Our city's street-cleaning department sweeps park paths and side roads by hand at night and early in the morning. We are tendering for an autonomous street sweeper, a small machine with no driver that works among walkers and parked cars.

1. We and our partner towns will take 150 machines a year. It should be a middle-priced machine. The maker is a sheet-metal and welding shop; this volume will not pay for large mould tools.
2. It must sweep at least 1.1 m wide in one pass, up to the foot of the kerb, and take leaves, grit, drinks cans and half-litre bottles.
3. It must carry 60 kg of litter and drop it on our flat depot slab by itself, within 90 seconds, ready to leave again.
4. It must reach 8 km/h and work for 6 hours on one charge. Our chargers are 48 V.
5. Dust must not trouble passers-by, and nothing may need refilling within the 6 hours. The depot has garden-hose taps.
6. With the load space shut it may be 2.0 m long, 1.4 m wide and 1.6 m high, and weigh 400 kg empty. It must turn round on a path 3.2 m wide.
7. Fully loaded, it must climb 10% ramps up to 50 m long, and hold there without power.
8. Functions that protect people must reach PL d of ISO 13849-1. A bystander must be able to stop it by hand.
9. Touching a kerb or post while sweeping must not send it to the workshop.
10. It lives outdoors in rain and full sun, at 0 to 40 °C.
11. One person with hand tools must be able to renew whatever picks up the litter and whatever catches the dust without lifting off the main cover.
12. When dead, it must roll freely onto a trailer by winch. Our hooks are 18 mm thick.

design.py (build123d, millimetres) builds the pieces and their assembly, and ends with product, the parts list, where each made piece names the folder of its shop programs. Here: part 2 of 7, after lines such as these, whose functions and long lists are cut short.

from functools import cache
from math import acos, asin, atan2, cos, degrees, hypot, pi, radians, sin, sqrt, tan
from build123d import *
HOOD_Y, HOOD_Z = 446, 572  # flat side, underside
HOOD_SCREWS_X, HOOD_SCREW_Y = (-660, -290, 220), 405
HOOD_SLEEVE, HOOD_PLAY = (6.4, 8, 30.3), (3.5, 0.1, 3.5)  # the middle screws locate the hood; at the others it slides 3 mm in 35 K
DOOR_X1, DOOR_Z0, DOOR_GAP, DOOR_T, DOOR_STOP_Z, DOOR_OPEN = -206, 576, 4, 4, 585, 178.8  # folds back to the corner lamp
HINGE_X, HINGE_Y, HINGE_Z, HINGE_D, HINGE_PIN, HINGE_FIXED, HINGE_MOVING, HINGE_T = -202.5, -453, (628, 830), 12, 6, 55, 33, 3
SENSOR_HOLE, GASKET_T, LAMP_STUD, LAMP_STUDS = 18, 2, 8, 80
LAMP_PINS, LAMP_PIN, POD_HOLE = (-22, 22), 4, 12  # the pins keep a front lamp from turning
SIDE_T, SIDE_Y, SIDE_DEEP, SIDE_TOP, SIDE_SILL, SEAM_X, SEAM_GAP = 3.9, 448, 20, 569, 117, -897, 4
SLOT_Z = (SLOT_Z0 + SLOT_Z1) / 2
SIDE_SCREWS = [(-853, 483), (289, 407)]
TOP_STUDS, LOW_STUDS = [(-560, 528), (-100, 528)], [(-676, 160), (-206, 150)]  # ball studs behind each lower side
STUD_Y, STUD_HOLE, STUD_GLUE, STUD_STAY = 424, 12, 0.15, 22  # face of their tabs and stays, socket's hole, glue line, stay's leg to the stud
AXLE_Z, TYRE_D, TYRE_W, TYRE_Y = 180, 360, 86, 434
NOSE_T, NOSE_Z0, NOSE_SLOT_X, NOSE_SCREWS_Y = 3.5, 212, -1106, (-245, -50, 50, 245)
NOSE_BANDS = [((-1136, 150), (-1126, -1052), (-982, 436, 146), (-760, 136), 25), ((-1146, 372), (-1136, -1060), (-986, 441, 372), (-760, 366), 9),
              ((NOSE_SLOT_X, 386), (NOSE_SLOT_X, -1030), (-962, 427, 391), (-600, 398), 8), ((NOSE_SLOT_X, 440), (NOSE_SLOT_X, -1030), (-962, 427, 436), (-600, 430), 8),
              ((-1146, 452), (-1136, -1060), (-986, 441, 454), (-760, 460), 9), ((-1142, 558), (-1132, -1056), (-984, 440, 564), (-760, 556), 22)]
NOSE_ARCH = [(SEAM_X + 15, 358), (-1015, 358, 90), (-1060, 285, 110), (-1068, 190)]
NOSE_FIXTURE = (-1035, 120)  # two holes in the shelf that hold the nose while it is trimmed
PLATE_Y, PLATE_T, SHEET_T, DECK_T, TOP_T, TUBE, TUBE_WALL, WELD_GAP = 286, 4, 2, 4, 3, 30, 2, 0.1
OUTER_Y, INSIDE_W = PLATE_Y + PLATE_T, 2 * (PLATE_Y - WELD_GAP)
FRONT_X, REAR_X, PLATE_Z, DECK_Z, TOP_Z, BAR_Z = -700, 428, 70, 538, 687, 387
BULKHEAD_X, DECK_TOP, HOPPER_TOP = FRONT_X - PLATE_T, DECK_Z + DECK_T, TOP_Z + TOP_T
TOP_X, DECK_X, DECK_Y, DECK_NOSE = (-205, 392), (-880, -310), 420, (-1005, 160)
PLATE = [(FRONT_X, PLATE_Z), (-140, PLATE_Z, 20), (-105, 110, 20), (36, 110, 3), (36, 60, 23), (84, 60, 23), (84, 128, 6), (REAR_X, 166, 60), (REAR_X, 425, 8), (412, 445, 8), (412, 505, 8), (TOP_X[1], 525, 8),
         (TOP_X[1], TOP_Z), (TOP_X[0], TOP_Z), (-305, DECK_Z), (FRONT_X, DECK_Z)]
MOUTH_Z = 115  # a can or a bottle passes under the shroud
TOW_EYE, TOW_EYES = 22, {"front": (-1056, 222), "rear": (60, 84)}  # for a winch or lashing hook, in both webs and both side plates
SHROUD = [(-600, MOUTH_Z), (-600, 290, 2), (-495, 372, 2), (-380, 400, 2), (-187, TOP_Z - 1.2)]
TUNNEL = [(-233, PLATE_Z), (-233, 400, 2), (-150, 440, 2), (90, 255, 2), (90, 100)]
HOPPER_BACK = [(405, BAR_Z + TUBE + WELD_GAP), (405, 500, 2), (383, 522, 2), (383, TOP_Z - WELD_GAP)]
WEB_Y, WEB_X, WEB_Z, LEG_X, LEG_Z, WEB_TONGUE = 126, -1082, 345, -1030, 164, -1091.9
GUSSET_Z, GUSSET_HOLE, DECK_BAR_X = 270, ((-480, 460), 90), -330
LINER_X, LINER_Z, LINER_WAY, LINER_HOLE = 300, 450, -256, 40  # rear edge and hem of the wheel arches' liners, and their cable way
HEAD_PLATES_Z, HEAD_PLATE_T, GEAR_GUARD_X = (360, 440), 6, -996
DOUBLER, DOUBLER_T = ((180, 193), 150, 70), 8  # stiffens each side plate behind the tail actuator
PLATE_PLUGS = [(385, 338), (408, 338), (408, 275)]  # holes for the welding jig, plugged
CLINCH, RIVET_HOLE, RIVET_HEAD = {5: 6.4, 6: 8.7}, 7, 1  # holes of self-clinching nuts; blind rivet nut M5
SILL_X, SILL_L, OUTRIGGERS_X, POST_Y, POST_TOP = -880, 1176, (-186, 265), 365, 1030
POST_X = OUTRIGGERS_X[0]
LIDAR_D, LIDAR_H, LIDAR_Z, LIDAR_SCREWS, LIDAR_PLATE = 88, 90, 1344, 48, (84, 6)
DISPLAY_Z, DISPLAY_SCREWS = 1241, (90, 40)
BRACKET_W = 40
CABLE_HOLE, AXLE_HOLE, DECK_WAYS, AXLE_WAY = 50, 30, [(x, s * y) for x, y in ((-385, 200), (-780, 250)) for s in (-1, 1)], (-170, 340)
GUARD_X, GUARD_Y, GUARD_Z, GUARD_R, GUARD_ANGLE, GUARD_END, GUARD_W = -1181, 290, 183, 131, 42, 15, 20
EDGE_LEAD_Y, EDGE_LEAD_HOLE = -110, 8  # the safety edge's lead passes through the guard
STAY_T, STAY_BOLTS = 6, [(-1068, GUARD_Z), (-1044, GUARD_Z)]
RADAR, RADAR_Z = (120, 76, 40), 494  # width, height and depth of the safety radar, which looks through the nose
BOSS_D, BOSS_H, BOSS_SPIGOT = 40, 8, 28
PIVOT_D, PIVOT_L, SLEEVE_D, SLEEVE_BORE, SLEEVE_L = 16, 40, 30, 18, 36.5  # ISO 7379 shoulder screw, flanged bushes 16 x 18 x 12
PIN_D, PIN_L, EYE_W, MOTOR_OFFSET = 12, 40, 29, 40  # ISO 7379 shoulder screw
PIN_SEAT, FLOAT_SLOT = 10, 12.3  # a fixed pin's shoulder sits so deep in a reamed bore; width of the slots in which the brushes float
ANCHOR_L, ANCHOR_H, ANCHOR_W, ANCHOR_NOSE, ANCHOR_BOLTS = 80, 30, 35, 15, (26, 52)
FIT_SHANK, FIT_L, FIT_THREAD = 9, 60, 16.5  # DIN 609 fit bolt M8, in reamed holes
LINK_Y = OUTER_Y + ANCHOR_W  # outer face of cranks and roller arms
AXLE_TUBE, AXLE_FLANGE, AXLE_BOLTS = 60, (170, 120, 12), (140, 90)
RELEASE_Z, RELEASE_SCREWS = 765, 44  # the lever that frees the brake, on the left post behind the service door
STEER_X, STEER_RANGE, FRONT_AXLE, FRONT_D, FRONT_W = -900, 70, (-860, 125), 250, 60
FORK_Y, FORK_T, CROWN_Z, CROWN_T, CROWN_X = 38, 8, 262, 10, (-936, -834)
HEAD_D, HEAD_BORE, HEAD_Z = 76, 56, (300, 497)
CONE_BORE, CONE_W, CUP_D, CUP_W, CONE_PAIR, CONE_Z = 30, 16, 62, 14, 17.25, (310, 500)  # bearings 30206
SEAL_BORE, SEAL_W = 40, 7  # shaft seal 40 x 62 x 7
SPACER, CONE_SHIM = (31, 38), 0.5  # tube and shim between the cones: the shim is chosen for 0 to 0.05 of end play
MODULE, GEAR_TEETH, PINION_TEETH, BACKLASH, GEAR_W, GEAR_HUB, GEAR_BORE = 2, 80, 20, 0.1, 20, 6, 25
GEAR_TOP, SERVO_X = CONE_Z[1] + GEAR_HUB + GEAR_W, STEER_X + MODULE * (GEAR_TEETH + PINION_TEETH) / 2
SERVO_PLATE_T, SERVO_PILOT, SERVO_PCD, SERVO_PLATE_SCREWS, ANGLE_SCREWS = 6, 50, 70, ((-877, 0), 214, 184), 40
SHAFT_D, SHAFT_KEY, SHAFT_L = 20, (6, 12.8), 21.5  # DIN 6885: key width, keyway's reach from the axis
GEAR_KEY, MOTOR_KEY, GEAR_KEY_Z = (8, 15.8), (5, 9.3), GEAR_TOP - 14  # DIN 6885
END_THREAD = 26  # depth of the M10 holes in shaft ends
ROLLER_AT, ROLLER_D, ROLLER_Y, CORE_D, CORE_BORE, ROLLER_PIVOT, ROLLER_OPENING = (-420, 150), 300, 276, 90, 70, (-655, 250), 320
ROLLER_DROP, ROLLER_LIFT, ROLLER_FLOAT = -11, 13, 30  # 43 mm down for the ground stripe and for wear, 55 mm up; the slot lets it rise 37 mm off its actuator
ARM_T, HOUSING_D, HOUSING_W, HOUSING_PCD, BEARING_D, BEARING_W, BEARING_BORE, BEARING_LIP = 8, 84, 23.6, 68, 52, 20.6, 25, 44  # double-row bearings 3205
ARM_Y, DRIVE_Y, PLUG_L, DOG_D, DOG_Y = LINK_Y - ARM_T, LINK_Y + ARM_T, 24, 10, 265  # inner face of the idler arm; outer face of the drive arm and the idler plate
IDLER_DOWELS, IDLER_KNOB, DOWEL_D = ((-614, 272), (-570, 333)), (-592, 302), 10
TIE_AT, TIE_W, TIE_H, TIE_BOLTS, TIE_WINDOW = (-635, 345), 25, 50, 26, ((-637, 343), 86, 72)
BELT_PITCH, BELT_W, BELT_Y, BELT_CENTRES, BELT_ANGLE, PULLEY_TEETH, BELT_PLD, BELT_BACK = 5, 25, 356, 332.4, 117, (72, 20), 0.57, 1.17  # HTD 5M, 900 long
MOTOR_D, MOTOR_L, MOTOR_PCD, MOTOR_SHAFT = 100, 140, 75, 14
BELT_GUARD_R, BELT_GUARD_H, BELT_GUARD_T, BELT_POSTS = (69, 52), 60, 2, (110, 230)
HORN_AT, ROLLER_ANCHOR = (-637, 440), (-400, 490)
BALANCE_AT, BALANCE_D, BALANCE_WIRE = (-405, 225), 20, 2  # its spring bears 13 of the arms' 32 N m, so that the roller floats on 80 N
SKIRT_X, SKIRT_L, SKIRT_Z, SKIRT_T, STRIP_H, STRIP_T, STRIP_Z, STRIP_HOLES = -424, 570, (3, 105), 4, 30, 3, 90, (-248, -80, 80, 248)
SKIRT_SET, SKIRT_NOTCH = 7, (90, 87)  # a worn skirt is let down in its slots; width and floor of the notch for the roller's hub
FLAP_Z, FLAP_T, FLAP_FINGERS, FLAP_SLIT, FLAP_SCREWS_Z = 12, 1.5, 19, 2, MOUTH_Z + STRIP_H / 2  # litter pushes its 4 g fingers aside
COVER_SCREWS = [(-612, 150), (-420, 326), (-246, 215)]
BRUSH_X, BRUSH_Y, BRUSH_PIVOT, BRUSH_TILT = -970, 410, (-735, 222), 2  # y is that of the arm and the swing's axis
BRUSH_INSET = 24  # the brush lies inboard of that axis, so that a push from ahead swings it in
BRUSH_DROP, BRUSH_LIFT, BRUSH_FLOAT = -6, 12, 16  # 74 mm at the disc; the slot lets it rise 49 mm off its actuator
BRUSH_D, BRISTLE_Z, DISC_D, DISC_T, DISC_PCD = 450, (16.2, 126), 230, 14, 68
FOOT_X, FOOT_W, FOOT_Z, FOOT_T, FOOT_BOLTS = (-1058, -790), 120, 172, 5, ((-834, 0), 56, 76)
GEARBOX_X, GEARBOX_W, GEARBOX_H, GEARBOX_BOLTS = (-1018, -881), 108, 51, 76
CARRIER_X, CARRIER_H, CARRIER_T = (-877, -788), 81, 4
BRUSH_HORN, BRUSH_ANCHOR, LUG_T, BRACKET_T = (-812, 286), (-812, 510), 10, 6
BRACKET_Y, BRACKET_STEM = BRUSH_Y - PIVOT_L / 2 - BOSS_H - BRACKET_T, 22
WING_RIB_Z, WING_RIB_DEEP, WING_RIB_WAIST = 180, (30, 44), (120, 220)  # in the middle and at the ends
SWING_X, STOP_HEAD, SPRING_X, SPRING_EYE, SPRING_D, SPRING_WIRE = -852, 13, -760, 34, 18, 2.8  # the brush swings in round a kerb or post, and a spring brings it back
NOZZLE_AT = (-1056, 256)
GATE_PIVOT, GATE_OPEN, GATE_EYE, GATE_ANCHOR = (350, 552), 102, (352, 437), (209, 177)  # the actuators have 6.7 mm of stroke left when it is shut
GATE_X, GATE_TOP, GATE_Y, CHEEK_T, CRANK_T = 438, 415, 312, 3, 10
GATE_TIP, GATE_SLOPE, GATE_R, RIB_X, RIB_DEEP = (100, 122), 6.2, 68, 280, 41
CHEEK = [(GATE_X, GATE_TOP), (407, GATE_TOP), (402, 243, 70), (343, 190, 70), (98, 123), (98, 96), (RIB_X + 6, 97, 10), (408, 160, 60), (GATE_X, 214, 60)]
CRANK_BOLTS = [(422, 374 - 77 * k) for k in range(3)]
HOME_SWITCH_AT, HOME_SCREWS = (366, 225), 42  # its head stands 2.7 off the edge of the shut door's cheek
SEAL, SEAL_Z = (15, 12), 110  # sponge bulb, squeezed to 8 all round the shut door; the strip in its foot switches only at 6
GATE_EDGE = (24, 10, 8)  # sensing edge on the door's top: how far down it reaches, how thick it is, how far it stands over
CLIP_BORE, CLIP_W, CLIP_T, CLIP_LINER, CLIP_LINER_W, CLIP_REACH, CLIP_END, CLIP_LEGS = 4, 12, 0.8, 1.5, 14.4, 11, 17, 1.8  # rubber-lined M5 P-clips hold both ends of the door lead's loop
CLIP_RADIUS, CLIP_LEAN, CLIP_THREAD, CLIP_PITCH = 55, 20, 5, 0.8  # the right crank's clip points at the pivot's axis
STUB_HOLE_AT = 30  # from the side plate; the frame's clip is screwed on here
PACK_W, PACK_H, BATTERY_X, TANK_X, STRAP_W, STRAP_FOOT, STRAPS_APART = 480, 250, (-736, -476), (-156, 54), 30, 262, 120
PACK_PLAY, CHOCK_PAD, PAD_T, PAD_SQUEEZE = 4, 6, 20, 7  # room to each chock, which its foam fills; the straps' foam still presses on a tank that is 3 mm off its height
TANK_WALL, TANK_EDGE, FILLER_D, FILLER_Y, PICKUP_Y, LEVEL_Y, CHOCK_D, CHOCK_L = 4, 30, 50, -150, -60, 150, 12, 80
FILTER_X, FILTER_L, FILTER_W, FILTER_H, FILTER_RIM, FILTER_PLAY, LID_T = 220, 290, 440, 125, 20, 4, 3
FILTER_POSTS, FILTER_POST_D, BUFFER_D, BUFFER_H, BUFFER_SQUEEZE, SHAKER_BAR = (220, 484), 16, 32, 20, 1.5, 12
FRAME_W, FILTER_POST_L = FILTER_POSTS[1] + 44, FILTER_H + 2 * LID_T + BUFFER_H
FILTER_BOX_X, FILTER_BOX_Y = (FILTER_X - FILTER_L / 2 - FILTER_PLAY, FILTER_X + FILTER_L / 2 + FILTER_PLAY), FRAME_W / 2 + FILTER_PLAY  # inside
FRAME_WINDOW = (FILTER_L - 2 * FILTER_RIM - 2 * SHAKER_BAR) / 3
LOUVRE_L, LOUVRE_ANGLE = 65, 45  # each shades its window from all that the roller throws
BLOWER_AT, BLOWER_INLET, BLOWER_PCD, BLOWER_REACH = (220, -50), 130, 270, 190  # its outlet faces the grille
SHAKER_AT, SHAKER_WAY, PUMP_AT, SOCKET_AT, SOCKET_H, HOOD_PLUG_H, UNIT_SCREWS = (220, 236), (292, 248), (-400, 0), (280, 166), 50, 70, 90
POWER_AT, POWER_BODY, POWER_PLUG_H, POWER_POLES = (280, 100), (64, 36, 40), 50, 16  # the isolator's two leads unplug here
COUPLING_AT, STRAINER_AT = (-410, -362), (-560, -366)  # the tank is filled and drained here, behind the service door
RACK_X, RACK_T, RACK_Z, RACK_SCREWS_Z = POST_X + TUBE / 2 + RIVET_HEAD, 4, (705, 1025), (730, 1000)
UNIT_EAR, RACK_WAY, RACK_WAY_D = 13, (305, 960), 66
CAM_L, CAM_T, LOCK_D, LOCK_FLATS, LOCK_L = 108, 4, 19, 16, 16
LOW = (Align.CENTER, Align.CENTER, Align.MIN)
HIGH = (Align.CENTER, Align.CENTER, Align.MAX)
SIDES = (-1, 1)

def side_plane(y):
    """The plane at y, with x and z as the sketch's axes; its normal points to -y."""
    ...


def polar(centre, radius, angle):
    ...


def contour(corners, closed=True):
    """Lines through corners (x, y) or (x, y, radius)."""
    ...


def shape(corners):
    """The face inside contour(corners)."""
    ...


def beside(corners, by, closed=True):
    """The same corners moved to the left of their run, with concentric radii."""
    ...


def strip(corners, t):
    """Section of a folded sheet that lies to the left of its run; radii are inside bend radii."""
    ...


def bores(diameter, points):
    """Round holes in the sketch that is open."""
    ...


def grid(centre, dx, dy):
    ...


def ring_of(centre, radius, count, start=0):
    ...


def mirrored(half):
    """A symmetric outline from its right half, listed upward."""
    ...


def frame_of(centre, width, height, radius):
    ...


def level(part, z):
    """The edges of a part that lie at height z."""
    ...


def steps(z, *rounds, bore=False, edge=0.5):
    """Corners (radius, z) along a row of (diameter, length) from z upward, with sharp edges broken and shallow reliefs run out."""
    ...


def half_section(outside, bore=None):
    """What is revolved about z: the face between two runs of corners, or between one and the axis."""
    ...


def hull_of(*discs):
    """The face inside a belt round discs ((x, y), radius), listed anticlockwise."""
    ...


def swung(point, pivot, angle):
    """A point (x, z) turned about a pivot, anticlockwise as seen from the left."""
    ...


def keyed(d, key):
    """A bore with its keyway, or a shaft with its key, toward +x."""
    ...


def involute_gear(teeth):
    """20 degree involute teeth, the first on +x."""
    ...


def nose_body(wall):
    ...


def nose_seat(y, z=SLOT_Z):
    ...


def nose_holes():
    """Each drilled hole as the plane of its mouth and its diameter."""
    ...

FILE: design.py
def nose_fixture():
    return [(NOSE_FIXTURE[0], s * NOSE_FIXTURE[1]) for s in SIDES]


def nose_shelf_cut():
    return [(-870, -404), (-870, 404), (-945, 404, 30), (-1020, 0, 400), (-945, -404, 30)]


def make_nose():
    with BuildPart() as nose:
        with BuildSketch(Plane.YZ.offset(SEAM_X - SEAM_GAP)):
            with Locations((0, NOSE_Z0)):
                Rectangle(1000, 400, align=(Align.CENTER, Align.MIN))
        extrude(amount=-300)
        add(nose_body(0), mode=Mode.INTERSECT)
        add(nose_body(NOSE_T), mode=Mode.SUBTRACT)
        with BuildSketch(side_plane(0)):  # arches over the side brushes
            add(shape(NOSE_ARCH + [(NOSE_ARCH[0][0], NOSE_ARCH[-1][1])]))
        extrude(amount=SIDE_Y + 20, both=True, mode=Mode.SUBTRACT)
        with BuildSketch(Plane.XY.offset(545)):  # under the hood
            add(shape(nose_shelf_cut()))
            with Locations(*nose_fixture()):
                Circle(2.5)
        extrude(amount=40, mode=Mode.SUBTRACT)
        add([Solid.make_cylinder(d / 2, 20, plane.offset(-10)) for plane, d in nose_holes()], mode=Mode.SUBTRACT)
    return nose.part


# ---------------------------------------------------------------- chassis: plates in the side view have the product's x and z as their own x and y
MOTOR_AT = polar(ROLLER_AT, BELT_CENTRES, BELT_ANGLE)


def anchor_bolts():
    """The tail actuator's anchor block points forward from its pin, the roller's rearward."""
    return [(GATE_ANCHOR[0] - d, GATE_ANCHOR[1]) for d in ANCHOR_BOLTS], [(ROLLER_ANCHOR[0] + d, ROLLER_ANCHOR[1]) for d in ANCHOR_BOLTS]


def lift_slot(point, radius):
    """Room for something on the roller arms over their lift."""
    return hull_of(*((swung(point, ROLLER_PIVOT, angle), radius) for angle in (ROLLER_DROP, ROLLER_LIFT)))


def skirt_holes():
    return [(SKIRT_X + u, STRIP_Z) for u in STRIP_HOLES]


def tie_window():
    return shape(frame_of(*TIE_WINDOW, 6))


def home_screws():
    return ring_of(HOME_SWITCH_AT, HOME_SCREWS / 2, 2)


def make_side_plate():
    with BuildPart() as plate:
        with BuildSketch():
            add(shape(PLATE))
            add(shape(frame_of((0, AXLE_Z - 100 + AXLE_TUBE / 2 + 2), AXLE_TUBE + 4, 200, AXLE_TUBE / 2)), mode=Mode.SUBTRACT)
            bores(ROLLER_OPENING, [ROLLER_AT])
            add(lift_slot(MOTOR_AT, MOTOR_D / 2 + 7), mode=Mode.SUBTRACT)
            add(tie_window(), mode=Mode.SUBTRACT)
            bores(BOSS_SPIGOT + 0.3, [ROLLER_PIVOT, GATE_PIVOT])
            bores(11, grid((0, AXLE_Z), *AXLE_BOLTS))
            bores(FIT_SHANK, sum(anchor_bolts(), []))
            bores(TOW_EYE, [TOW_EYES["rear"]])
            bores(AXLE_HOLE, [AXLE_WAY])
            bores(CLINCH[5], COVER_SCREWS + home_screws() + PLATE_PLUGS)
            bores(12, skirt_holes()[::3])  # room for the roller cover's nuts
        extrude(amount=PLATE_T)
    return plate.part


def make_doubler():
    with BuildPart() as doubler:
        with BuildSketch():
            add(shape(frame_of(*DOUBLER, 12)))
            bores(FIT_SHANK, anchor_bolts()[0])
        extrude(amount=DOUBLER_T)
    return doubler.part


def make_nut_plate():
    """Behind the roller's anchor block and its spring's post, which go on from outside."""
    with BuildPart() as plate:
        with BuildSketch():
            add(shape(frame_of((ROLLER_ANCHOR[0] + sum(ANCHOR_BOLTS) / 2, ROLLER_ANCHOR[1]), 56, 24, 4)))
            bores(8, anchor_bolts()[1])
        extrude(amount=DOUBLER_T)
    return plate.part


def make_axle_shim():
    """Slides up between a side plate and the transaxle's flange."""
    length, height, _ = AXLE_FLANGE
    with BuildPart() as shim:
        with BuildSketch():
            add(shape(frame_of((0, AXLE_Z), length, height, 15)))
            add(shape(frame_of((0, AXLE_Z + 100 - AXLE_TUBE / 2 - 2), AXLE_TUBE + 4, 200, AXLE_TUBE / 2)), mode=Mode.SUBTRACT)
            bores(11, grid((0, AXLE_Z), *AXLE_BOLTS))
        extrude(amount=SHEET_T)
    return shim.part


def make_shroud():
    with BuildPart() as shroud:
        extrude(strip(SHROUD, SHEET_T), amount=INSIDE_W / 2, both=True)
        with Locations(*(Location((SHROUD[0][0], FLAP_SCREWS_Z, u), (0, 90, 0)) for u in STRIP_HOLES)):
            Cylinder(CLINCH[5] / 2, 10, mode=Mode.SUBTRACT)
    return shroud.part


def make_tunnel():
    with BuildPart() as tunnel:
        extrude(strip(TUNNEL, SHEET_T), amount=INSIDE_W / 2, both=True)
        with Locations(*(Location((TUNNEL[0][0], STRIP_Z, u), (0, 90, 0)) for u in STRIP_HOLES)):
            Cylinder(CLINCH[5] / 2, 10, mode=Mode.SUBTRACT)
    return tunnel.part


def make_hopper_back():
    with BuildPart() as back:
        extrude(strip(HOPPER_BACK, SHEET_T), amount=INSIDE_W / 2, both=True)
    return back.part


def straps_x(span):
    return [sum(span) / 2 + a * STRAPS_APART / 2 for a in SIDES]


def strap_screws(span):
    return [(x, s * STRAP_FOOT) for x in straps_x(span) for s in SIDES]


def make_hopper_top():
    with BuildPart() as top:
        with BuildSketch():
            add(shape(frame_of((sum(TOP_X) / 2, 0), TOP_X[1] - TOP_X[0], 2 * OUTER_Y, 0)))
            add(shape(frame_of((FILTER_X, 0), FILTER_L + 2 * FILTER_PLAY, 2 * FILTER_BOX_Y, 4)), mode=Mode.SUBTRACT)
            bores(CLINCH[6], strap_screws(TANK_X))
        extrude(amount=TOP_T)
    return top.part


def make_bulkhead():
    """Own x and y are the product's y and z."""
    with BuildPart() as wall:
        with BuildSketch():
            add(shape(mirrored([(OUTER_Y + 20, 150, 10), (BRUSH_Y - 10, 170, 10), (BRUSH_Y - 10, DECK_Z)])))
            for y, z, width, height in ((0, 260, 180, 120), (208, 250, 100, 100), (-208, 250, 100, 100)):
                add(shape(frame_of((y, z), width, height, 20)), mode=Mode.SUBTRACT)
        extrude(amount=PLATE_T)
    return wall.part


def make_wing_rib():
    """Crosses the bulkhead from one brush bracket to the other, and takes a kerb's push on a side brush into both side plates."""
    (waist, deep), (inner, outer), end = (BULKHEAD_X - d for d in WING_RIB_DEEP), WING_RIB_WAIST, BRACKET_Y - WELD_GAP
    half = [(waist, inner, 60), (deep, outer, 60), (deep, end), (BULKHEAD_X, end)]
    with BuildPart() as rib:
        with BuildSketch():
            add(shape(half + [(c[0], -c[1], *c[2:]) for c in half[::-1]]))
        extrude(amount=BRACKET_T)
    return rib.part


def deck_nuts():
    return grid(*SERVO_PLATE_SCREWS) + strap_screws(BATTERY_X) + ring_of(PUMP_AT, UNIT_SCREWS / 2, 2)


def make_deck():
    with BuildPart() as deck:
        with BuildSketch():
            half = [(DECK_X[1], DECK_Y, 8), (DECK_X[0], DECK_Y, 8), (*DECK_NOSE, 20)]
            add(shape(half + [(x, -y, r) for x, y, r in half[::-1]]))
            bores(MODULE * (GEAR_TEETH + 2) + 8, [(STEER_X, 0)])
            bores(SERVO_PCD + 16, [(SERVO_X, 0)])
            bores(CABLE_HOLE, DECK_WAYS)
            add([shape(frame_of((HOOD_SCREWS_X[0], s * (HOOD_SCREW_Y + 12)), 36, 60, 16)) for s in SIDES], mode=Mode.SUBTRACT)  # room for the hood's washers
            bores(SENSOR_HOLE + 0.5, [COUPLING_AT, STRAINER_AT])
            bores(CLINCH[6], deck_nuts())
        extrude(amount=DECK_T)
    return deck.part


def make_web():
    with BuildPart() as web:
        with BuildSketch():
            add(shape([(BULKHEAD_X, DECK_Z), (DECK_NOSE[0], DECK_Z), (WEB_X, 445, 10), (WEB_X, SLOT_Z + 15), (WEB_TONGUE, SLOT_Z + 15), (WEB_TONGUE, SLOT_Z - 15), (WEB_X, SLOT_Z - 15),
                       (WEB_X, LEG_Z, 8), (LEG_X, LEG_Z, 8), (LEG_X, 300, 40), (LEG_X + 45, WEB_Z, 40), (BULKHEAD_X, WEB_Z)]))
            bores(9, STAY_BOLTS)
            bores(10.5, [NOZZLE_AT])
            bores(TOW_EYE, [TOW_EYES["front"]])
        extrude(amount=PLATE_T)
    return web.part


def make_gusset():
    """Carries a web on behind the bulkhead, and leads the front wheel's moment into deck, shroud and cross bar."""
    _, knee, crest, back, _ = (c[:2] for c in beside(SHROUD, SHEET_T + WELD_GAP, closed=False))
    heel, x = tuple(a + 0.9 * (b - a) for a, b in zip(crest, back)), DECK_BAR_X - TUBE / 2 - WELD_GAP
    with BuildPart() as gusset:
        with BuildSketch():
            add(shape([(FRONT_X, DECK_Z), (FRONT_X, GUSSET_Z), (knee[0], GUSSET_Z), knee, crest, heel, (x, DECK_Z - TUBE), (x, DECK_Z)]))
            add(tie_window(), mode=Mode.SUBTRACT)
            bores(GUSSET_HOLE[1], GUSSET_HOLE[:1])
        extrude(amount=PLATE_T)
    return gusset.part


LINER_Y, LINER_TOP = (OUTER_Y + HOOD_SCREW_Y - TUBE / 2) / 2, HOOD_Z - TUBE


def make_liner():
    """Roofs a wheel arch between side plate and sill, so that no spray reaches the electrics."""
    z = LINER_TOP - SHEET_T
    with BuildPart() as liner:
        extrude(strip([(DECK_X[1] + WELD_GAP, z), (LINER_X, z, SHEET_T), (LINER_X, LINER_Z)], SHEET_T), amount=LINER_Y - OUTER_Y - WELD_GAP, both=True)
        with Locations(Location((LINER_WAY, z, 0), (90, 0, 0))):
            Cylinder(LINER_HOLE / 2, 10, mode=Mode.SUBTRACT)
    return liner.part


def make_head_plate():
    with BuildPart() as plate:
        with BuildSketch():
            add(shape([(BULKHEAD_X, -WEB_Y), (BULKHEAD_X, WEB_Y), (STEER_X - 60, WEB_Y), (STEER_X - 60, -WEB_Y)]))
            bores(HEAD_D + 0.3, [(STEER_X, 0)])
            bores(8, [(BULKHEAD_X - 20, 0)])  # drain
        extrude(amount=HEAD_PLATE_T)
    return plate.part


def radar_screws():
    return ring_of((0, RADAR_Z), (RADAR[0] + UNIT_EAR) / 2, 2)


def make_gear_guard():
    """Shuts the steering gears in between webs, deck and upper head plate, and carries the radar."""
    floor = HEAD_PLATES_Z[1] + HEAD_PLATE_T
    with BuildPart() as guard:
        extrude(strip([(GEAR_GUARD_X, DECK_Z - WELD_GAP), (GEAR_GUARD_X, floor, SHEET_T), (STEER_X - 50, floor)], SHEET_T), amount=WEB_Y - WELD_GAP, both=True)
        with Locations(*(Location((GEAR_GUARD_X, z, y), (0, 90, 0)) for y, z in radar_screws())):
            Cylinder(CLINCH[5] / 2, 10, mode=Mode.SUBTRACT)
    return guard.part


def make_nose_bar():
    """Follows the inside of the nose's slot, and cuts across its blends."""
    slope, skin = (NOSE_BANDS[2][1][1] - NOSE_SLOT_X) / (330 - 125), NOSE_T + WELD_GAP
    facet = lambda y: (NOSE_SLOT_X + slope * (y - 125) + skin * hypot(1, slope), y)
    half = [facet(NOSE_SCREWS_Y[-1] + 16), (*facet(153), PLATE_T), (NOSE_SLOT_X + skin, 95, PLATE_T)]
    with BuildPart() as bar:
        extrude(strip(half + [(c[0], -c[1], *c[2:]) for c in half[::-1]], PLATE_T), amount=BRACKET_W / 2 - 2, both=True)
        with Locations(*(Pos(0, 0, -SLOT_Z) * nose_seat(y).location for y in NOSE_SCREWS_Y)):
            Cylinder(CLINCH[6] / 2, 20, mode=Mode.SUBTRACT)
    return bar.part


def make_front_bracket():
    """Own x and y are the product's y and z."""
    y, z = SIDE_Y - SIDE_T - 0.1, SIDE_SCREWS[0][1]
    with BuildPart() as bracket:
        extrude(strip([(y, z - 18), (y, DECK_Z, PLATE_T), (DECK_Y - 24, DECK_Z)], PLATE_T), amount=BRACKET_W / 2, both=True)
        with Locations(Location((y, z, 0), (0, 90, 0))):
            Cylinder(CLINCH[6] / 2, 10, mode=Mode.SUBTRACT)
    return bracket.part


def make_rear_bracket():
    x, z = SIDE_SCREWS[1]
    with BuildPart() as bracket:
        with BuildSketch():
            add(shape([(x - BRACKET_W / 2 + 6, HOOD_Z - 8), (x - BRACKET_W / 2 + 6, z - 15, 6), (x + BRACKET_W / 2 - 6, z - 15, 6), (x + BRACKET_W / 2 - 6, HOOD_Z - 8)]))
            bores(CLINCH[6], [(x, z)])
        extrude(amount=PLATE_T)
    return bracket.part


def make_side_tab():
    """Hangs from a sill, with the socket for one of a lower side's upper studs."""
    top = HOOD_Z - 8 - TOP_STUDS[0][1]
    with BuildPart() as tab:
        with BuildSketch():
            add(shape([(-TUBE / 2, top), (-TUBE / 2, -14, 6), (TUBE / 2, -14, 6), (TUBE / 2, top)]))
            bores(STUD_HOLE, [(0, 0)])
        extrude(amount=PLATE_T)
    return tab.part


def make_side_stay():
    """Stands out from a side plate, with the socket for one of a lower side's lower studs."""
    with BuildPart() as stay:
        extrude(strip([(14, STUD_Y), (-STUD_STAY, STUD_Y, PLATE_T), (-STUD_STAY, OUTER_Y)], PLATE_T), amount=TUBE / 2, both=True)
        with Locations(Location((0, STUD_Y, 0), (90, 0, 0))):
            Cylinder(STUD_HOLE / 2, 10, mode=Mode.SUBTRACT)
    return stay.part


def box_section(width=TUBE):
    with BuildSketch() as section:
        RectangleRounded(TUBE, width, 2 * TUBE_WALL)
        RectangleRounded(TUBE - 2 * TUBE_WALL, width - 2 * TUBE_WALL, TUBE_WALL, mode=Mode.SUBTRACT)
    return section.sketch


def box_tube(length, holes=()):
    """A length of square tube along z; holes are (diameter, z, walls), walls being the sides of x that are pierced."""
    with BuildPart() as tube:
        extrude(box_section(), amount=length)
        for d, z, walls in holes:
            with Locations(*(Location((s * TUBE / 2, 0, z), (0, 90, 0)) for s in walls)):
                Cylinder(d / 2, 3 * TUBE_WALL, mode=Mode.SUBTRACT)
    return tube.part


def sill_holes():
    return [(HOOD_SLEEVE[1] + 2 * play, x - SILL_X, SIDES) for x, play in zip(HOOD_SCREWS_X, HOOD_PLAY)]


def make_hood_sleeve():
    """A hood screw tightens on it, and leaves the hood free to slide on the sill."""
    return make_ring(*HOOD_SLEEVE)


def make_sill():
    return box_tube(SILL_L, sill_holes())


def make_cross_bar():
    """Over the tail door, and under the deck's rear edge."""
    return box_tube(INSIDE_W, [(4, 40, (-1,))])  # vent


def make_stub_tube():
    """Outrigger from a side plate to a sill, and the mast's arm."""
    return box_tube(HOOD_SCREW_Y - TUBE / 2 - OUTER_Y, [(RIVET_HOLE, STUB_HOLE_AT, (-1,))])  # vent; on the right rear outrigger it faces up, and later takes a rivet nut


def hinge_screws_z():
    return [z + HINGE_FIXED / 2 + a * 15 for z in HINGE_Z for a in SIDES]


def release_screws_z():
    return [RELEASE_Z + a * RELEASE_SCREWS / 2 for a in SIDES]

def make_post():
    return box_tube(POST_TOP - HOOD_Z, [(RIVET_HOLE, z - HOOD_Z, (-1,)) for z in hinge_screws_z() + release_screws_z()] + [(RIVET_HOLE, z - HOOD_Z, (1,)) for z in RACK_SCREWS_Z])


def make_top_bar():
    return box_tube(2 * POST_Y + TUBE)


def make_mast():
    return box_tube(LIDAR_Z - LIDAR_PLATE[1] - POST_TOP)


def make_display_plate():
    with BuildPart() as plate:
        with BuildSketch():
            RectangleRounded(*(v + 24 for v in DISPLAY_SCREWS), 6)
            bores(5.5, grid((0, 0), *DISPLAY_SCREWS))
        extrude(amount=TOP_T)
    return plate.part


def make_lidar_plate():
    with BuildPart() as plate:
        with BuildSketch():
            Circle(LIDAR_PLATE[0] / 2)
            bores(20, [(0, 0)])
            bores(4.5, grid((0, 0), LIDAR_SCREWS, LIDAR_SCREWS))
        extrude(amount=LIDAR_PLATE[1])
    return plate.part


def guard_path(straight=GUARD_END):
    """The tube's middle line, which ends so far behind its bends. Own origin in the middle of the front."""
    knee = GUARD_R * tan(radians(GUARD_ANGLE / 2))
    end = polar((0, GUARD_Y + knee), knee + straight, 90 - GUARD_ANGLE)
    return contour([(end[0], -end[1]), (0, -GUARD_Y - knee, GUARD_R), (0, GUARD_Y + knee, GUARD_R), end], closed=False)


def make_guard():
    path = guard_path()
    with BuildPart() as guard:
        sweep(Plane(path @ 0, x_dir=(0, 0, 1), z_dir=path % 0) * box_section(GUARD_W), path)
        with Locations(Location((0, EDGE_LEAD_Y, 0), (0, 90, 0))):
            Cylinder(EDGE_LEAD_HOLE / 2, TUBE, mode=Mode.SUBTRACT)
    return guard.part


def make_guard_stay():
    x = GUARD_X + GUARD_W / 2
    with BuildPart() as stay:
        with BuildSketch():
            add(shape([(x, GUARD_Z - 11), (LEG_X, LEG_Z, 8), (LEG_X, 2 * GUARD_Z - LEG_Z, 8), (x, GUARD_Z + 11)]))
            bores(9, STAY_BOLTS)
        extrude(amount=STAY_T)
    return stay.part


# ---------------------------------------------------------------- pivots
def make_pivot_boss():
    with BuildPart() as boss:
        revolve(half_section(steps(-12, (BOSS_SPIGOT, 12), (BOSS_D, BOSS_H)), steps(-12, (12, 12 + BOSS_H), bore=True, edge=0)))
    return boss.part


def make_pivot_sleeve():
    with BuildPart() as sleeve:
        revolve(half_section(steps(-SLEEVE_L / 2, (SLEEVE_D, SLEEVE_L)), steps(-SLEEVE_L / 2, (SLEEVE_BORE, SLEEVE_L), bore=True)))
    return sleeve.part


def make_anchor_block():
    """Own y is the pin's axis, with its seat on the +y side; the block runs along z."""
    with BuildPart() as block:
        Box(ANCHOR_H, ANCHOR_W, ANCHOR_L, align=LOW)
        with Locations(Location((0, ANCHOR_W / 2, ANCHOR_NOSE), (90, 0, 0))):
            Cylinder(5, ANCHOR_W, align=LOW, mode=Mode.SUBTRACT)
            Cylinder(PIN_D / 2, PIN_SEAT, align=LOW, mode=Mode.SUBTRACT)
        with Locations(*(Location((0, 0, ANCHOR_NOSE + d), (90, 0, 0)) for d in ANCHOR_BOLTS)):
            Cylinder(FIT_SHANK / 2, ANCHOR_W, mode=Mode.SUBTRACT)
    return block.part


# ---------------------------------------------------------------- steering
def make_head_tube():
    """Own z is the product's."""
    lower, upper = CONE_Z[0] + CONE_PAIR - HEAD_Z[0], HEAD_Z[1] - CONE_Z[1] + CONE_PAIR
    length = HEAD_Z[1] - HEAD_Z[0]
    with BuildPart() as tube:
        revolve(half_section(steps(HEAD_Z[0], (HEAD_D, length), edge=0), steps(HEAD_Z[0], (CUP_D - 0.06, lower), (HEAD_BORE, length - lower - upper), (CUP_D - 0.06, upper), bore=True)))
    return tube.part


def make_kingpin():
    """Own z is the product's."""
    seat = CONE_W + 2
    with BuildPart() as pin:
        revolve(half_section(steps(CROWN_Z - 2, (CONE_BORE, CROWN_T + 2), (SEAL_BORE, CONE_Z[0] - CROWN_Z - CROWN_T), (CONE_BORE, seat), (CONE_BORE - 0.6, CONE_Z[1] - CONE_Z[0] - 2 * seat), (CONE_BORE, seat - 0.5),
                                   (GEAR_BORE - 0.02, GEAR_HUB + GEAR_W))))
        with Locations((0, 0, GEAR_TOP - 0.5)):
            Cylinder(5, END_THREAD, align=HIGH, mode=Mode.SUBTRACT)
        with BuildSketch(Plane((GEAR_BORE / 2 - 4, 0, GEAR_KEY_Z), x_dir=(0, 0, 1), z_dir=(1, 0, 0))):
            SlotOverall(20, GEAR_KEY[0])
        extrude(amount=5, mode=Mode.SUBTRACT)
    return pin.part


def make_cone_spacer():
    """The end bolt clamps gear, cones, shim and spacer solid, so that none of its force passes the rollers. Own z is the product's."""
    start, length = CONE_Z[0] + CONE_W, CONE_Z[1] - CONE_Z[0] - 2 * CONE_W - CONE_SHIM
    with BuildPart() as spacer:
        revolve(half_section(steps(start, (SPACER[1], length), edge=0), steps(start, (SPACER[0], length), edge=0)))
    return spacer.part


def make_fork_crown():
    with BuildPart() as crown:
        with BuildSketch():
            add(shape(frame_of((sum(CROWN_X) / 2, 0), CROWN_X[1] - CROWN_X[0], 2 * (FORK_Y + FORK_T + 8), 8)))
            bores(CONE_BORE + 0.3, [(STEER_X, 0)])
        extrude(amount=CROWN_T)
    return crown.part


def make_fork_cheek():
    x, z = FRONT_AXLE
    with BuildPart() as cheek:
        with BuildSketch():
            add(shape([(CROWN_X[0] + 8, CROWN_Z), (x - 22, z - 26, 22), (x + 26, z - 26, 24), (CROWN_X[1] - 8, CROWN_Z)]))
            bores(10.5, [FRONT_AXLE])
        extrude(amount=FORK_T)
    return cheek.part


def make_front_axle():
    with BuildPart() as axle:
        revolve(half_section(steps(0.1 - FORK_Y, (24.95, 2 * FORK_Y - 0.2))))
        with Locations(*(Location((0, 0, s * (FORK_Y - 0.1)), (90 - 90 * s, 0, 0)) for s in SIDES)):
            Cylinder(5, END_THREAD, align=HIGH, mode=Mode.SUBTRACT)
    return axle.part


def gear_blank():
    with BuildPart() as blank:
        revolve(half_section(steps(0, (38, GEAR_HUB), (MODULE * (GEAR_TEETH + 2), GEAR_W)), steps(0, (GEAR_BORE, GEAR_HUB + GEAR_W), bore=True)))
    return blank.part


def pinion_blank():
    with BuildPart() as blank:
        revolve(half_section(steps(0, (MODULE * (PINION_TEETH + 2), GEAR_W + 2)), steps(0, (SHAFT_D, GEAR_W + 2), bore=True)))
    return blank.part


def toothed(blank, teeth, bore, key):
    with BuildPart() as gear:
        extrude(involute_gear(teeth), amount=GEAR_HUB + GEAR_W, dir=(0, 0, 1))
        add(blank, mode=Mode.INTERSECT)
        extrude(keyed(bore - 1, key), amount=GEAR_HUB + GEAR_W, mode=Mode.SUBTRACT)
    return gear.part


def make_steering_gear():
    return toothed(gear_blank(), GEAR_TEETH, GEAR_BORE, GEAR_KEY)


def make_steering_pinion():
    return toothed(pinion_blank(), PINION_TEETH, SHAFT_D, SHAFT_KEY)


def make_servo_plate():
    centre, dx, dy = SERVO_PLATE_SCREWS
    with BuildPart() as plate:
        with BuildSketch():
            add(shape(frame_of(centre, dx + 30, dy + 30, 12)))
            bores(SERVO_PILOT + 0.2, [(SERVO_X, 0)])
            bores(SENSOR_HOLE + 0.5, [(STEER_X, 0)])
            bores(8, grid(*SERVO_PLATE_SCREWS))  # room to set the backlash
            bores(6.6, ring_of((SERVO_X, 0), SERVO_PCD / 2, 4, 45))
            bores(5, ring_of((STEER_X, 0), ANGLE_SCREWS / 2, 2))
        extrude(amount=SERVO_PLATE_T)
    return plate.part


# ---------------------------------------------------------------- roller
def tie_bolts():
    return ring_of(TIE_AT, TIE_BOLTS / 2, 2, 90)


def motor_screws():
    return ring_of(MOTOR_AT, MOTOR_PCD / 2, 4, BELT_ANGLE + 45)


def belt_posts():
    return [polar(ROLLER_AT, d, BELT_ANGLE) for d in BELT_POSTS]


def float_slot(horn, toward, length):
    """The lifting pin bears on the slot's end at horn; when the road lifts the brush, the slot runs on past the pin."""
    way = degrees(atan2(toward[1] - horn[1], toward[0] - horn[0]))
    start = polar(horn, (FLOAT_SLOT - PIN_D) / 2, way)
    return hull_of((start, FLOAT_SLOT / 2), (polar(start, length, way), FLOAT_SLOT / 2))


def housing_screws():
    return ring_of(ROLLER_AT, HOUSING_PCD / 2, 4, 45)


def make_drive_arm():
    with BuildPart() as arm:
        with BuildSketch():
            add(hull_of((ROLLER_PIVOT, 26), (ROLLER_AT, BELT_GUARD_R[0] + 1), (MOTOR_AT, MOTOR_D / 2 + 8)))
            bores(SLEEVE_D + 0.3, [ROLLER_PIVOT])
            bores(11, tie_bolts())
            bores(BEARING_LIP, [ROLLER_AT])
            bores(6.6, housing_screws())
            bores(8, [BALANCE_AT])
            with Locations(*motor_screws()):  # slots to tension the belt
                SlotCenterToCenter(6, 6.6, rotation=BELT_ANGLE, mode=Mode.SUBTRACT)
            bores(36, [MOTOR_AT])
            bores(6, belt_posts())
        extrude(amount=ARM_T)
    return arm.part


def make_idler_arm():
    """Stays on the machine, clear of the roller's way out."""
    with BuildPart() as arm:
        with BuildSketch():
            add(hull_of((ROLLER_PIVOT, 26), *((at, 14) for at in IDLER_DOWELS), ((HORN_AT[0] + ROLLER_FLOAT, HORN_AT[1] + 6), 16), (HORN_AT, 16)))
            bores(SLEEVE_D + 0.3, [ROLLER_PIVOT])
            bores(11, tie_bolts())
            bores(DOWEL_D - 0.02, IDLER_DOWELS)
            bores(8, [IDLER_KNOB])
            add(float_slot(HORN_AT, ROLLER_ANCHOR, ROLLER_FLOAT), mode=Mode.SUBTRACT)
        extrude(amount=ARM_T)
    return arm.part


def make_idler_plate():
    """Comes off by hand, together with bearing, hub, cover and skirt, when the roller is changed."""
    with BuildPart() as plate:
        with BuildSketch():
            add(hull_of((ROLLER_AT, HOUSING_D / 2 + 2), *((at, 14) for at in IDLER_DOWELS[::-1])))
            bores(BEARING_LIP, [ROLLER_AT])
            bores(6.6, housing_screws())
            bores(DOWEL_D + 0.1, IDLER_DOWELS)
            bores(9, [IDLER_KNOB])
        extrude(amount=ARM_T)
    return plate.part


def belt_guard_body(wall):
    """Own x runs from the roller to its motor, own z out from the drive arm."""
    top = BELT_GUARD_H + BELT_GUARD_T - wall
    with BuildPart() as body:
        extrude(Pos(0, 0, -8) * hull_of(((0, 0), BELT_GUARD_R[0] + 0.7 - wall), ((BELT_CENTRES, 0), BELT_GUARD_R[1] + 0.7 - wall)), amount=top + 8, dir=(0, 0, 1), taper=5)
        fillet(level(body.part, top), 12 - wall)
    return body.part


def make_belt_guard():
    with BuildPart() as guard:
        add(belt_guard_body(0))
        split(bisect_by=Plane.XY.offset(0.5))
        add(belt_guard_body(BELT_GUARD_T), mode=Mode.SUBTRACT)
        with Locations(*((d, 0, BELT_GUARD_H) for d in BELT_POSTS)):
            Cylinder(3.3, 10, mode=Mode.SUBTRACT)
    return guard.part


def make_tie_bar():
    with BuildPart() as bar:
        Box(TIE_W, TIE_H, ARM_Y + LINK_Y, align=LOW)
        with Locations(*((0, a * TIE_BOLTS / 2, z) for a in SIDES for z in (0, ARM_Y + LINK_Y))):
            Cylinder(5, 2 * 28, mode=Mode.SUBTRACT)
    return bar.part


def make_bearing_housing():
    """The bearing sits in an M7 seat, caught between the lip and the arm. Own z is the distance from the product's middle."""
    with BuildPart() as housing:
        revolve(half_section(steps(LINK_Y - HOUSING_W, (HOUSING_D, HOUSING_W)), steps(LINK_Y - HOUSING_W, (BEARING_LIP, HOUSING_W - BEARING_W), (BEARING_D - 0.015, BEARING_W), bore=True)))
        with Locations(*((*at, LINK_Y) for at in ring_of((0, 0), HOUSING_PCD / 2, 4, 45))):
            Cylinder(3, HOUSING_W, align=HIGH, mode=Mode.SUBTRACT)
    return housing.part


PULLEY_Y = BELT_Y + BELT_W / 2 + 3  # outer face of both pulleys


def roller_hub(end):
    """Own z is the distance from the product's middle."""
    start = LINK_Y - BEARING_W
    with BuildPart() as hub:
        revolve(half_section(steps(ROLLER_Y + 0.5 - PLUG_L, (CORE_BORE - 0.4, PLUG_L), (CORE_D - 6, 6), (32, start - ROLLER_Y - 6.5), (BEARING_BORE, end - 0.5 - start))))
        with Locations((0, 0, end - 0.5)):
            Cylinder(5, END_THREAD, align=HIGH, mode=Mode.SUBTRACT)
        with Locations(Location((0, 0, DOG_Y), (90, 0, 0))):
            Cylinder(DOG_D / 2, CORE_D, mode=Mode.SUBTRACT)
    return hub.part


def make_idler_hub():
    return roller_hub(LINK_Y)


def make_drive_hub():
    with BuildPart() as hub:
        add(roller_hub(PULLEY_Y))
        with BuildSketch(Plane((BEARING_BORE / 2 - 4, 0, BELT_Y), x_dir=(0, 0, 1), z_dir=(1, 0, 0))):
            SlotOverall(20, GEAR_KEY[0])
        extrude(amount=5, mode=Mode.SUBTRACT)
    return hub.part


def make_roller_cover():
    x0, x1, top = COVER_SCREWS[0][0] - 12, COVER_SCREWS[2][0] + 12, COVER_SCREWS[1][1] + 12
    with BuildPart() as cover:
        with BuildSketch():
            add(shape([(FRONT_X, PLATE_Z), (SKIRT_X + SKIRT_L / 2 - 12, PLATE_Z), (SKIRT_X + SKIRT_L / 2 - 12, SKIRT_Z[1], 4), (x1, SKIRT_Z[1], 20), (x1, top, 90), (x0, top, 180), (x0, SKIRT_Z[1], 20), (FRONT_X, SKIRT_Z[1], 4)]))
            add(lift_slot(ROLLER_AT, 24), mode=Mode.SUBTRACT)
            bores(5.5, COVER_SCREWS)
            bores(CLINCH[5], skirt_holes())
        extrude(amount=SHEET_T)
    return cover.part


def notched(length, z0, z1):
    """Outline of a skirt or its strip; own y is the height above the floor."""
    width, floor = SKIRT_NOTCH
    return mirrored([(length / 2, z0, 3), (length / 2, z1, 3), (width / 2, z1, 3), (width / 2, floor, 10)])


def make_skirt():
    with BuildPart() as skirt:
        with BuildSketch():
            add(shape(notched(SKIRT_L, *SKIRT_Z)))
            with Locations(*[(u, STRIP_Z + SKIRT_SET / 2) for u in STRIP_HOLES]):
                SlotCenterToCenter(SKIRT_SET, 5.5, rotation=90, mode=Mode.SUBTRACT)
        extrude(amount=SKIRT_T)
    return skirt.part


def make_flap():
    """Shuts the roller's mouth against thrown grit, and lets cans and leaves in; own y is the height above the floor."""
    with BuildPart() as flap:
        with BuildSketch():
            add(shape(frame_of((0, (FLAP_Z + MOUTH_Z + STRIP_H) / 2), SKIRT_L, MOUTH_Z + STRIP_H - FLAP_Z, 2)))
            with Locations((0, FLAP_Z)):
                with GridLocations(SKIRT_L / FLAP_FINGERS, 0, FLAP_FINGERS - 1, 1):
                    SlotOverall(2 * (MOUTH_Z - FLAP_Z), FLAP_SLIT, rotation=90, mode=Mode.SUBTRACT)
            bores(5.5, [(u, FLAP_SCREWS_Z) for u in STRIP_HOLES])
        extrude(amount=FLAP_T)
    return flap.part


def make_clamp_strip():
    with BuildPart() as bar:
        with BuildSketch():
            add(shape(notched(SKIRT_L - 20, STRIP_Z - STRIP_H / 2, STRIP_Z + STRIP_H / 2)))
            bores(5.5, [(u, STRIP_Z) for u in STRIP_HOLES])
        extrude(amount=STRIP_T)
    return bar.part


# ---------------------------------------------------------------- side brushes
CARRIER_Z = FOOT_Z + FOOT_T
FLOOR_Z = CARRIER_Z + CARRIER_T
SWING_Z = FLOOR_Z + BOSS_H + PIVOT_L / 2
STOP_X, STOP_Y = FOOT_BOLTS[0][0] + FOOT_BOLTS[1] / 2, (ARM_T + STOP_HEAD) / 2 + 0.02  # the arm swings between the heads of two foot bolts
SWING = degrees(atan2(FOOT_BOLTS[2] / 2, STOP_X - SWING_X) - asin(STOP_Y / hypot(FOOT_BOLTS[2] / 2, STOP_X - SWING_X)))
SPRING_L = SPRING_X - FOOT_BOLTS[0][0] + FOOT_BOLTS[1] / 2  # eye to eye


def make_brush_bracket():
    """Its stem runs up the bulkhead from the wing rib to the deck."""
    (x, z), foot, stem = BRUSH_PIVOT, WING_RIB_Z - 8, BULKHEAD_X - BRACKET_STEM
    with BuildPart() as bracket:
        with BuildSketch():
            add(shape([(BULKHEAD_X, foot), (BULKHEAD_X, DECK_Z - WELD_GAP), (stem, DECK_Z - WELD_GAP), (stem, z + 52, 20), (x - 28, z + 20, 28), (x - 28, foot, 12)]))
            bores(BOSS_SPIGOT + 0.3, [BRUSH_PIVOT])
        extrude(amount=BRACKET_T)
    return bracket.part


def make_actuator_lug():
    x, z = BRUSH_ANCHOR
    with BuildPart() as lug:
        with BuildSketch():
            add(shape([(x - 22, DECK_Z), (x - 18, z - 17, 12), (x + 18, z - 17, 12), (x + 22, DECK_Z)]))
            bores(PIN_D, [BRUSH_ANCHOR])
        extrude(amount=LUG_T)
    return lug.part


def make_brush_arm():
    (x, z), (u, w), front, keel = BRUSH_PIVOT, BRUSH_HORN, SWING_X + SLEEVE_D / 2, FLOOR_Z + 2
    low, high = SWING_Z - SLEEVE_L / 2 + 1, SWING_Z + SLEEVE_L / 2 - 1
    with BuildPart() as arm:
        with BuildSketch():
            add(shape([(front, low), (front + 8, low, 4), (front + 14, keel, 4), (CARRIER_X[1] - 4, keel, 6), (CARRIER_X[1] + 12, z - 25, 10), (x + 24, z - 25, 22), (x + 24, z + 25, 22), (u + 20, z + 28, 10), (u + 17, w + 16, 14),
                       (u - 17, w + 16, 14), (u - 19, high + 8, 10), (front, high)]))
            bores(SLEEVE_D + 0.3, [BRUSH_PIVOT])
            bores(9, [(SPRING_X, FLOOR_Z + SPRING_EYE)])
            add(float_slot(BRUSH_HORN, (u, z), BRUSH_FLOAT), mode=Mode.SUBTRACT)
        extrude(amount=ARM_T)
    return arm.part


def foot_bolts():
    """The two near the middle take the stop of a left or a right brush."""
    return grid(*FOOT_BOLTS) + [(STOP_X, s * STOP_Y) for s in SIDES]


def make_brush_carrier():
    """Own y is the distance from the swing's axis."""
    half, top = GEARBOX_W / 2, CARRIER_Z + CARRIER_H
    with BuildPart() as carrier:
        extrude(Plane.YZ.offset(CARRIER_X[0]) * strip([(-half, top), (-half, CARRIER_Z, CARRIER_T), (half, CARRIER_Z, CARRIER_T), (half, top)], CARRIER_T), amount=CARRIER_X[1] - CARRIER_X[0], dir=(1, 0, 0))
        fillet([e for e in level(carrier.part, top) if e.length < 2 * CARRIER_T], 20)
        with Locations(*((*at, CARRIER_Z) for at in foot_bolts())):
            Cylinder(4.2, 2 * CARRIER_T, mode=Mode.SUBTRACT)
        with Locations((SWING_X, 0, CARRIER_Z)):
            Cylinder(BOSS_SPIGOT / 2 + 0.15, 2 * CARRIER_T, mode=Mode.SUBTRACT)
        with Locations(*(Location((CARRIER_X[0] + 40, 0, CARRIER_Z + h), (90, 0, 0)) for h in (28, 60))):
            Cylinder(4.5, GEARBOX_W, mode=Mode.SUBTRACT)
    return carrier.part


def gearbox_bolts(centre=(0, 0)):
    return grid(centre, GEARBOX_BOLTS, GEARBOX_BOLTS)


def make_brush_foot():
    """As on the right; the left one is turned over."""
    (front, back), half, step, spindle = FOOT_X, FOOT_W / 2, CARRIER_X[0], (BRUSH_X, -BRUSH_INSET)
    with BuildPart() as foot:
        with BuildSketch():
            add(shape([(back, -half, 8), (back, half, 8), (step, half, 20), (step - 30, half - BRUSH_INSET, 20), (front, half - BRUSH_INSET, 40), (front, -half - BRUSH_INSET, 40), (step, -half - BRUSH_INSET, 20),
                       (step + 30, -half, 20)]))
            bores(SERVO_PILOT + 0.2, [spindle])
            bores(9, gearbox_bolts(spindle) + foot_bolts())
            bores(BOSS_SPIGOT + 2, [(SWING_X, 0)])
        extrude(amount=FOOT_T)
    return foot.part


def make_brush_hub():
    with BuildPart() as hub:
        revolve(half_section(steps(0, (88, 10), (40, SHAFT_L - 9.5)), steps(0, (SHAFT_D, SHAFT_L + 0.5), bore=True)))
        extrude(keyed(SHAFT_D - 1, SHAFT_KEY), amount=SHAFT_L + 0.5, mode=Mode.SUBTRACT)
        with Locations(*ring_of((0, 0), DISC_PCD / 2, 3, 60)):
            Cylinder(4, 10, align=LOW, mode=Mode.SUBTRACT)
    return hub.part


# ---------------------------------------------------------------- tail door
def gate_floor(x):
    """Height of the floor's upper face."""
    return GATE_TIP[1] + (x - GATE_TIP[0]) * tan(radians(GATE_SLOPE))


GATE_INSIDE = GATE_X - SHEET_T


def make_gate_skin():
    with BuildPart() as skin:
        extrude(strip([(GATE_INSIDE, GATE_TOP), (GATE_INSIDE, gate_floor(GATE_INSIDE), GATE_R), (*GATE_TIP, SHEET_T), polar(GATE_TIP, 25, -90)], SHEET_T), amount=GATE_Y - WELD_GAP, both=True)
    return skin.part


def make_gate_cheek():
    with BuildPart() as cheek:
        with BuildSketch():
            add(shape(CHEEK))
            bores(9, CRANK_BOLTS)
        extrude(amount=CHEEK_T)
    return cheek.part


def make_gate_rib():
    with BuildPart() as rib:
        with BuildSketch():
            Rectangle(RIB_DEEP, 2 * (GATE_Y - WELD_GAP), align=(Align.MIN, Align.CENTER))
        extrude(amount=CHEEK_T)
    return rib.part


def clip_post_at():
    return swung((GATE_PIVOT[0] + CLIP_REACH, GATE_PIVOT[1] - CLIP_RADIUS), GATE_PIVOT, CLIP_LEAN)


def make_gate_crank():
    (x, z), (u, w), low = GATE_PIVOT, GATE_EYE, CRANK_BOLTS[-1][1] - 16
    with BuildPart() as crank:
        with BuildSketch():
            add(shape([(GATE_X - 31, low, 12), (GATE_X, low, 12), (GATE_X, GATE_TOP + 10, 20), (x + 18, z + 30, 24), (x - 28, z + 22, 22), (u - 16, w - 15, 15), (u + 14, w - 17, 14), (GATE_X - 31, w - 8, 16)]))
            bores(SLEEVE_D + 0.3, [GATE_PIVOT])
            bores(PIN_D, [GATE_EYE])
            bores(9, CRANK_BOLTS)
            bores(CLIP_THREAD, [clip_post_at()])
        extrude(amount=CRANK_T)
    return crank.part


def make_gate_seal():
    with BuildPart() as seal:
        with BuildSketch():
            Rectangle(2 * OUTER_Y, SEAL[0])
        extrude(amount=SEAL[1])
    return seal.part


def make_gate_edge():
    """Covers the door's top edge, which closes on the hood as the door opens."""
    (low, thick, over), top = GATE_EDGE, GATE_TOP
    with BuildPart() as edge:
        extrude(shape([(GATE_X, top - low), (GATE_X + thick, top - low, 6), (GATE_X + thick, top + over, 8), (GATE_INSIDE, top + over, 2), (GATE_INSIDE, top), (GATE_X, top)]), amount=GATE_Y - 2, both=True)
    return edge.part


# ---------------------------------------------------------------- service door's fittings
def leaf_section(*blades):
    """Section of an extruded leaf about its pin."""
    with BuildSketch() as section:
        add([shape(blade) for blade in blades])
        Circle(HINGE_D / 2)
    return section.sketch


def fixed_section():
    """The blade is thin in the door's gap, and twice as thick from there to the post."""
    reach, half, back = 8 - POST_Y - HINGE_Y, HINGE_T / 2, POST_X - TUBE / 2 - RIVET_HEAD - HINGE_X
    return leaf_section([(-half, 0), (half, 0), (half, 22), (back, 26), (back, reach), (back - 2 * HINGE_T, reach), (back - 2 * HINGE_T, 20), (-half, 16)])


def moving_section():
    back, edge = DOOR_T - HOOD_Y - HINGE_Y + 0.1, DOOR_X1 - HINGE_X + 0.5
    return leaf_section([(edge, 0), (edge + HINGE_T, 0), (edge + HINGE_T, back + HINGE_T), (-36, back + HINGE_T), (-36, back), (edge, back)])


def make_fixed_leaf():
    reach = -POST_Y - HINGE_Y
    with BuildPart() as leaf:
        extrude(fixed_section(), amount=HINGE_FIXED)
        Cylinder((HINGE_PIN - 0.03) / 2, HINGE_FIXED, align=LOW, mode=Mode.SUBTRACT)
        with Locations(*(Location((0, reach, z - HINGE_Z[0]), (0, 90, 0)) for z in hinge_screws_z()[:2])):
            Cylinder(3, 20, mode=Mode.SUBTRACT)
    return leaf.part


def make_moving_leaf():
    with BuildPart() as leaf:
        extrude(moving_section(), amount=HINGE_MOVING)
        Cylinder(HINGE_PIN / 2 + 0.1, HINGE_MOVING, align=LOW, mode=Mode.SUBTRACT)
    return leaf.part


def make_lock_cam():
    with BuildPart() as cam:
        with BuildSketch():
            add(hull_of(((0, 0), 15), ((CAM_L - 7, 0), 7)))
            Rectangle(8.2, 8.2, mode=Mode.SUBTRACT)
        extrude(amount=CAM_T)
    return cam.part


# ---------------------------------------------------------------- straps, tank, filter lid, electrics
STRAP_H = PACK_H + PAD_T - PAD_SQUEEZE


def make_strap():
    """Own x and y are the product's y and z."""
    half, toe = PACK_W / 2 + PACK_PLAY, STRAP_FOOT + 12
    with BuildPart() as strap:
        extrude(strip([(-toe, 0), (-half, 0, SHEET_T), (-half, STRAP_H, SHEET_T), (half, STRAP_H, SHEET_T), (half, 0, SHEET_T), (toe, 0)], SHEET_T), amount=STRAP_W / 2, both=True)
        with Locations(*(Location((s * STRAP_FOOT, 0, 0), (90, 0, 0)) for s in SIDES)):
            Cylinder(3.3, 10, mode=Mode.SUBTRACT)
    return strap.part


def make_strap_pad():
    with BuildPart() as pad:
        with BuildSketch():
            Rectangle(STRAP_W, PACK_W - 2 * TANK_EDGE - 20)
        extrude(amount=PAD_T)
    return pad.part


def tank_body(wall):
    with BuildPart() as body:
        with Locations((0, 0, PACK_H / 2)):
            Box(TANK_X[1] - TANK_X[0] - 2 * wall, PACK_W - 2 * wall, PACK_H - 2 * wall)
        fillet(body.edges(), TANK_EDGE - wall)
    return body.part


def make_water_tank():
    with BuildPart() as tank:
        add(tank_body(0))
        add(tank_body(TANK_WALL), mode=Mode.SUBTRACT)
        for d, y in ((FILLER_D, FILLER_Y), (SENSOR_HOLE, PICKUP_Y), (SENSOR_HOLE, LEVEL_Y)):
            with Locations((0, y, PACK_H)):
                Cylinder(d / 2, 3 * TANK_WALL, mode=Mode.SUBTRACT)
    return tank.part


def make_chock():
    """Four of them keep the tank from sliding out under its straps, and four the battery."""
    with BuildPart() as chock:
        Cylinder(CHOCK_D / 2, CHOCK_L, align=LOW)
    return chock.part


def make_chock_pad():
    """Foam tape over the side of a chock that faces the load; own x points to the load, and y up."""
    with BuildPart() as pad:
        with BuildSketch(Plane.XZ.rotated((0, 0, -20))):
            with Locations((CHOCK_D / 2, 0)):
                Rectangle(CHOCK_PAD, CHOCK_L, align=(Align.MIN, Align.MIN))
        revolve(axis=Axis.Z, revolution_arc=110)
    return pad.part


def make_filter_post():
    """Rises from the shaker frame through the lid; its knob stops on it, and squeezes the rubber spring round it by a set amount."""
    with BuildPart() as post:
        Cylinder(FILTER_POST_D / 2, FILTER_POST_L, align=LOW)
        with Locations((0, 0, FILTER_POST_L)):
            Cylinder(4, 24, align=HIGH, mode=Mode.SUBTRACT)
    return post.part


def filter_posts():
    return grid((FILTER_X, 0), *FILTER_POSTS)


def shaker_screws():
    return ring_of(SHAKER_AT, UNIT_SCREWS / 2, 2)


def make_shaker_frame():
    """Hangs on four rubber springs with the shaker, presses the filter up against the lid, and raps its pleats with two bars."""
    with BuildPart() as frame:
        with BuildSketch():
            add(shape(frame_of((FILTER_X, 0), FILTER_L, FRAME_W, 16)))
            with Locations((FILTER_X, 0)):
                with GridLocations(FRAME_WINDOW + SHAKER_BAR, 0, 3, 1):
                    RectangleRounded(FRAME_WINDOW, FILTER_W - 2 * FILTER_RIM, 10, mode=Mode.SUBTRACT)
            bores(FILTER_POST_D + 0.3, filter_posts())
            bores(CLINCH[6], shaker_screws())
            bores(POD_HOLE, [SHAKER_WAY])
        extrude(amount=LID_T)
    return frame.part


def make_louvre():
    """Slopes down and back under a window of the shaker frame: litter strikes it, and the air turns round it. Own origin at the window's front edge."""
    knee = (4, 0)
    with BuildPart() as louvre:
        extrude(strip([polar(knee, LOUVRE_L, -LOUVRE_ANGLE), (*knee, SHEET_T), (-SHAKER_BAR, 0)], SHEET_T), amount=FILTER_W / 2 - FILTER_RIM + 4, both=True)
    return louvre.part


def blower_screws():
    return ring_of(BLOWER_AT, BLOWER_PCD / 2, 3, 30)

def socket_screws():
    return ring_of(SOCKET_AT, UNIT_SCREWS / 2, 2) + ring_of(POWER_AT, UNIT_SCREWS / 2, 2)
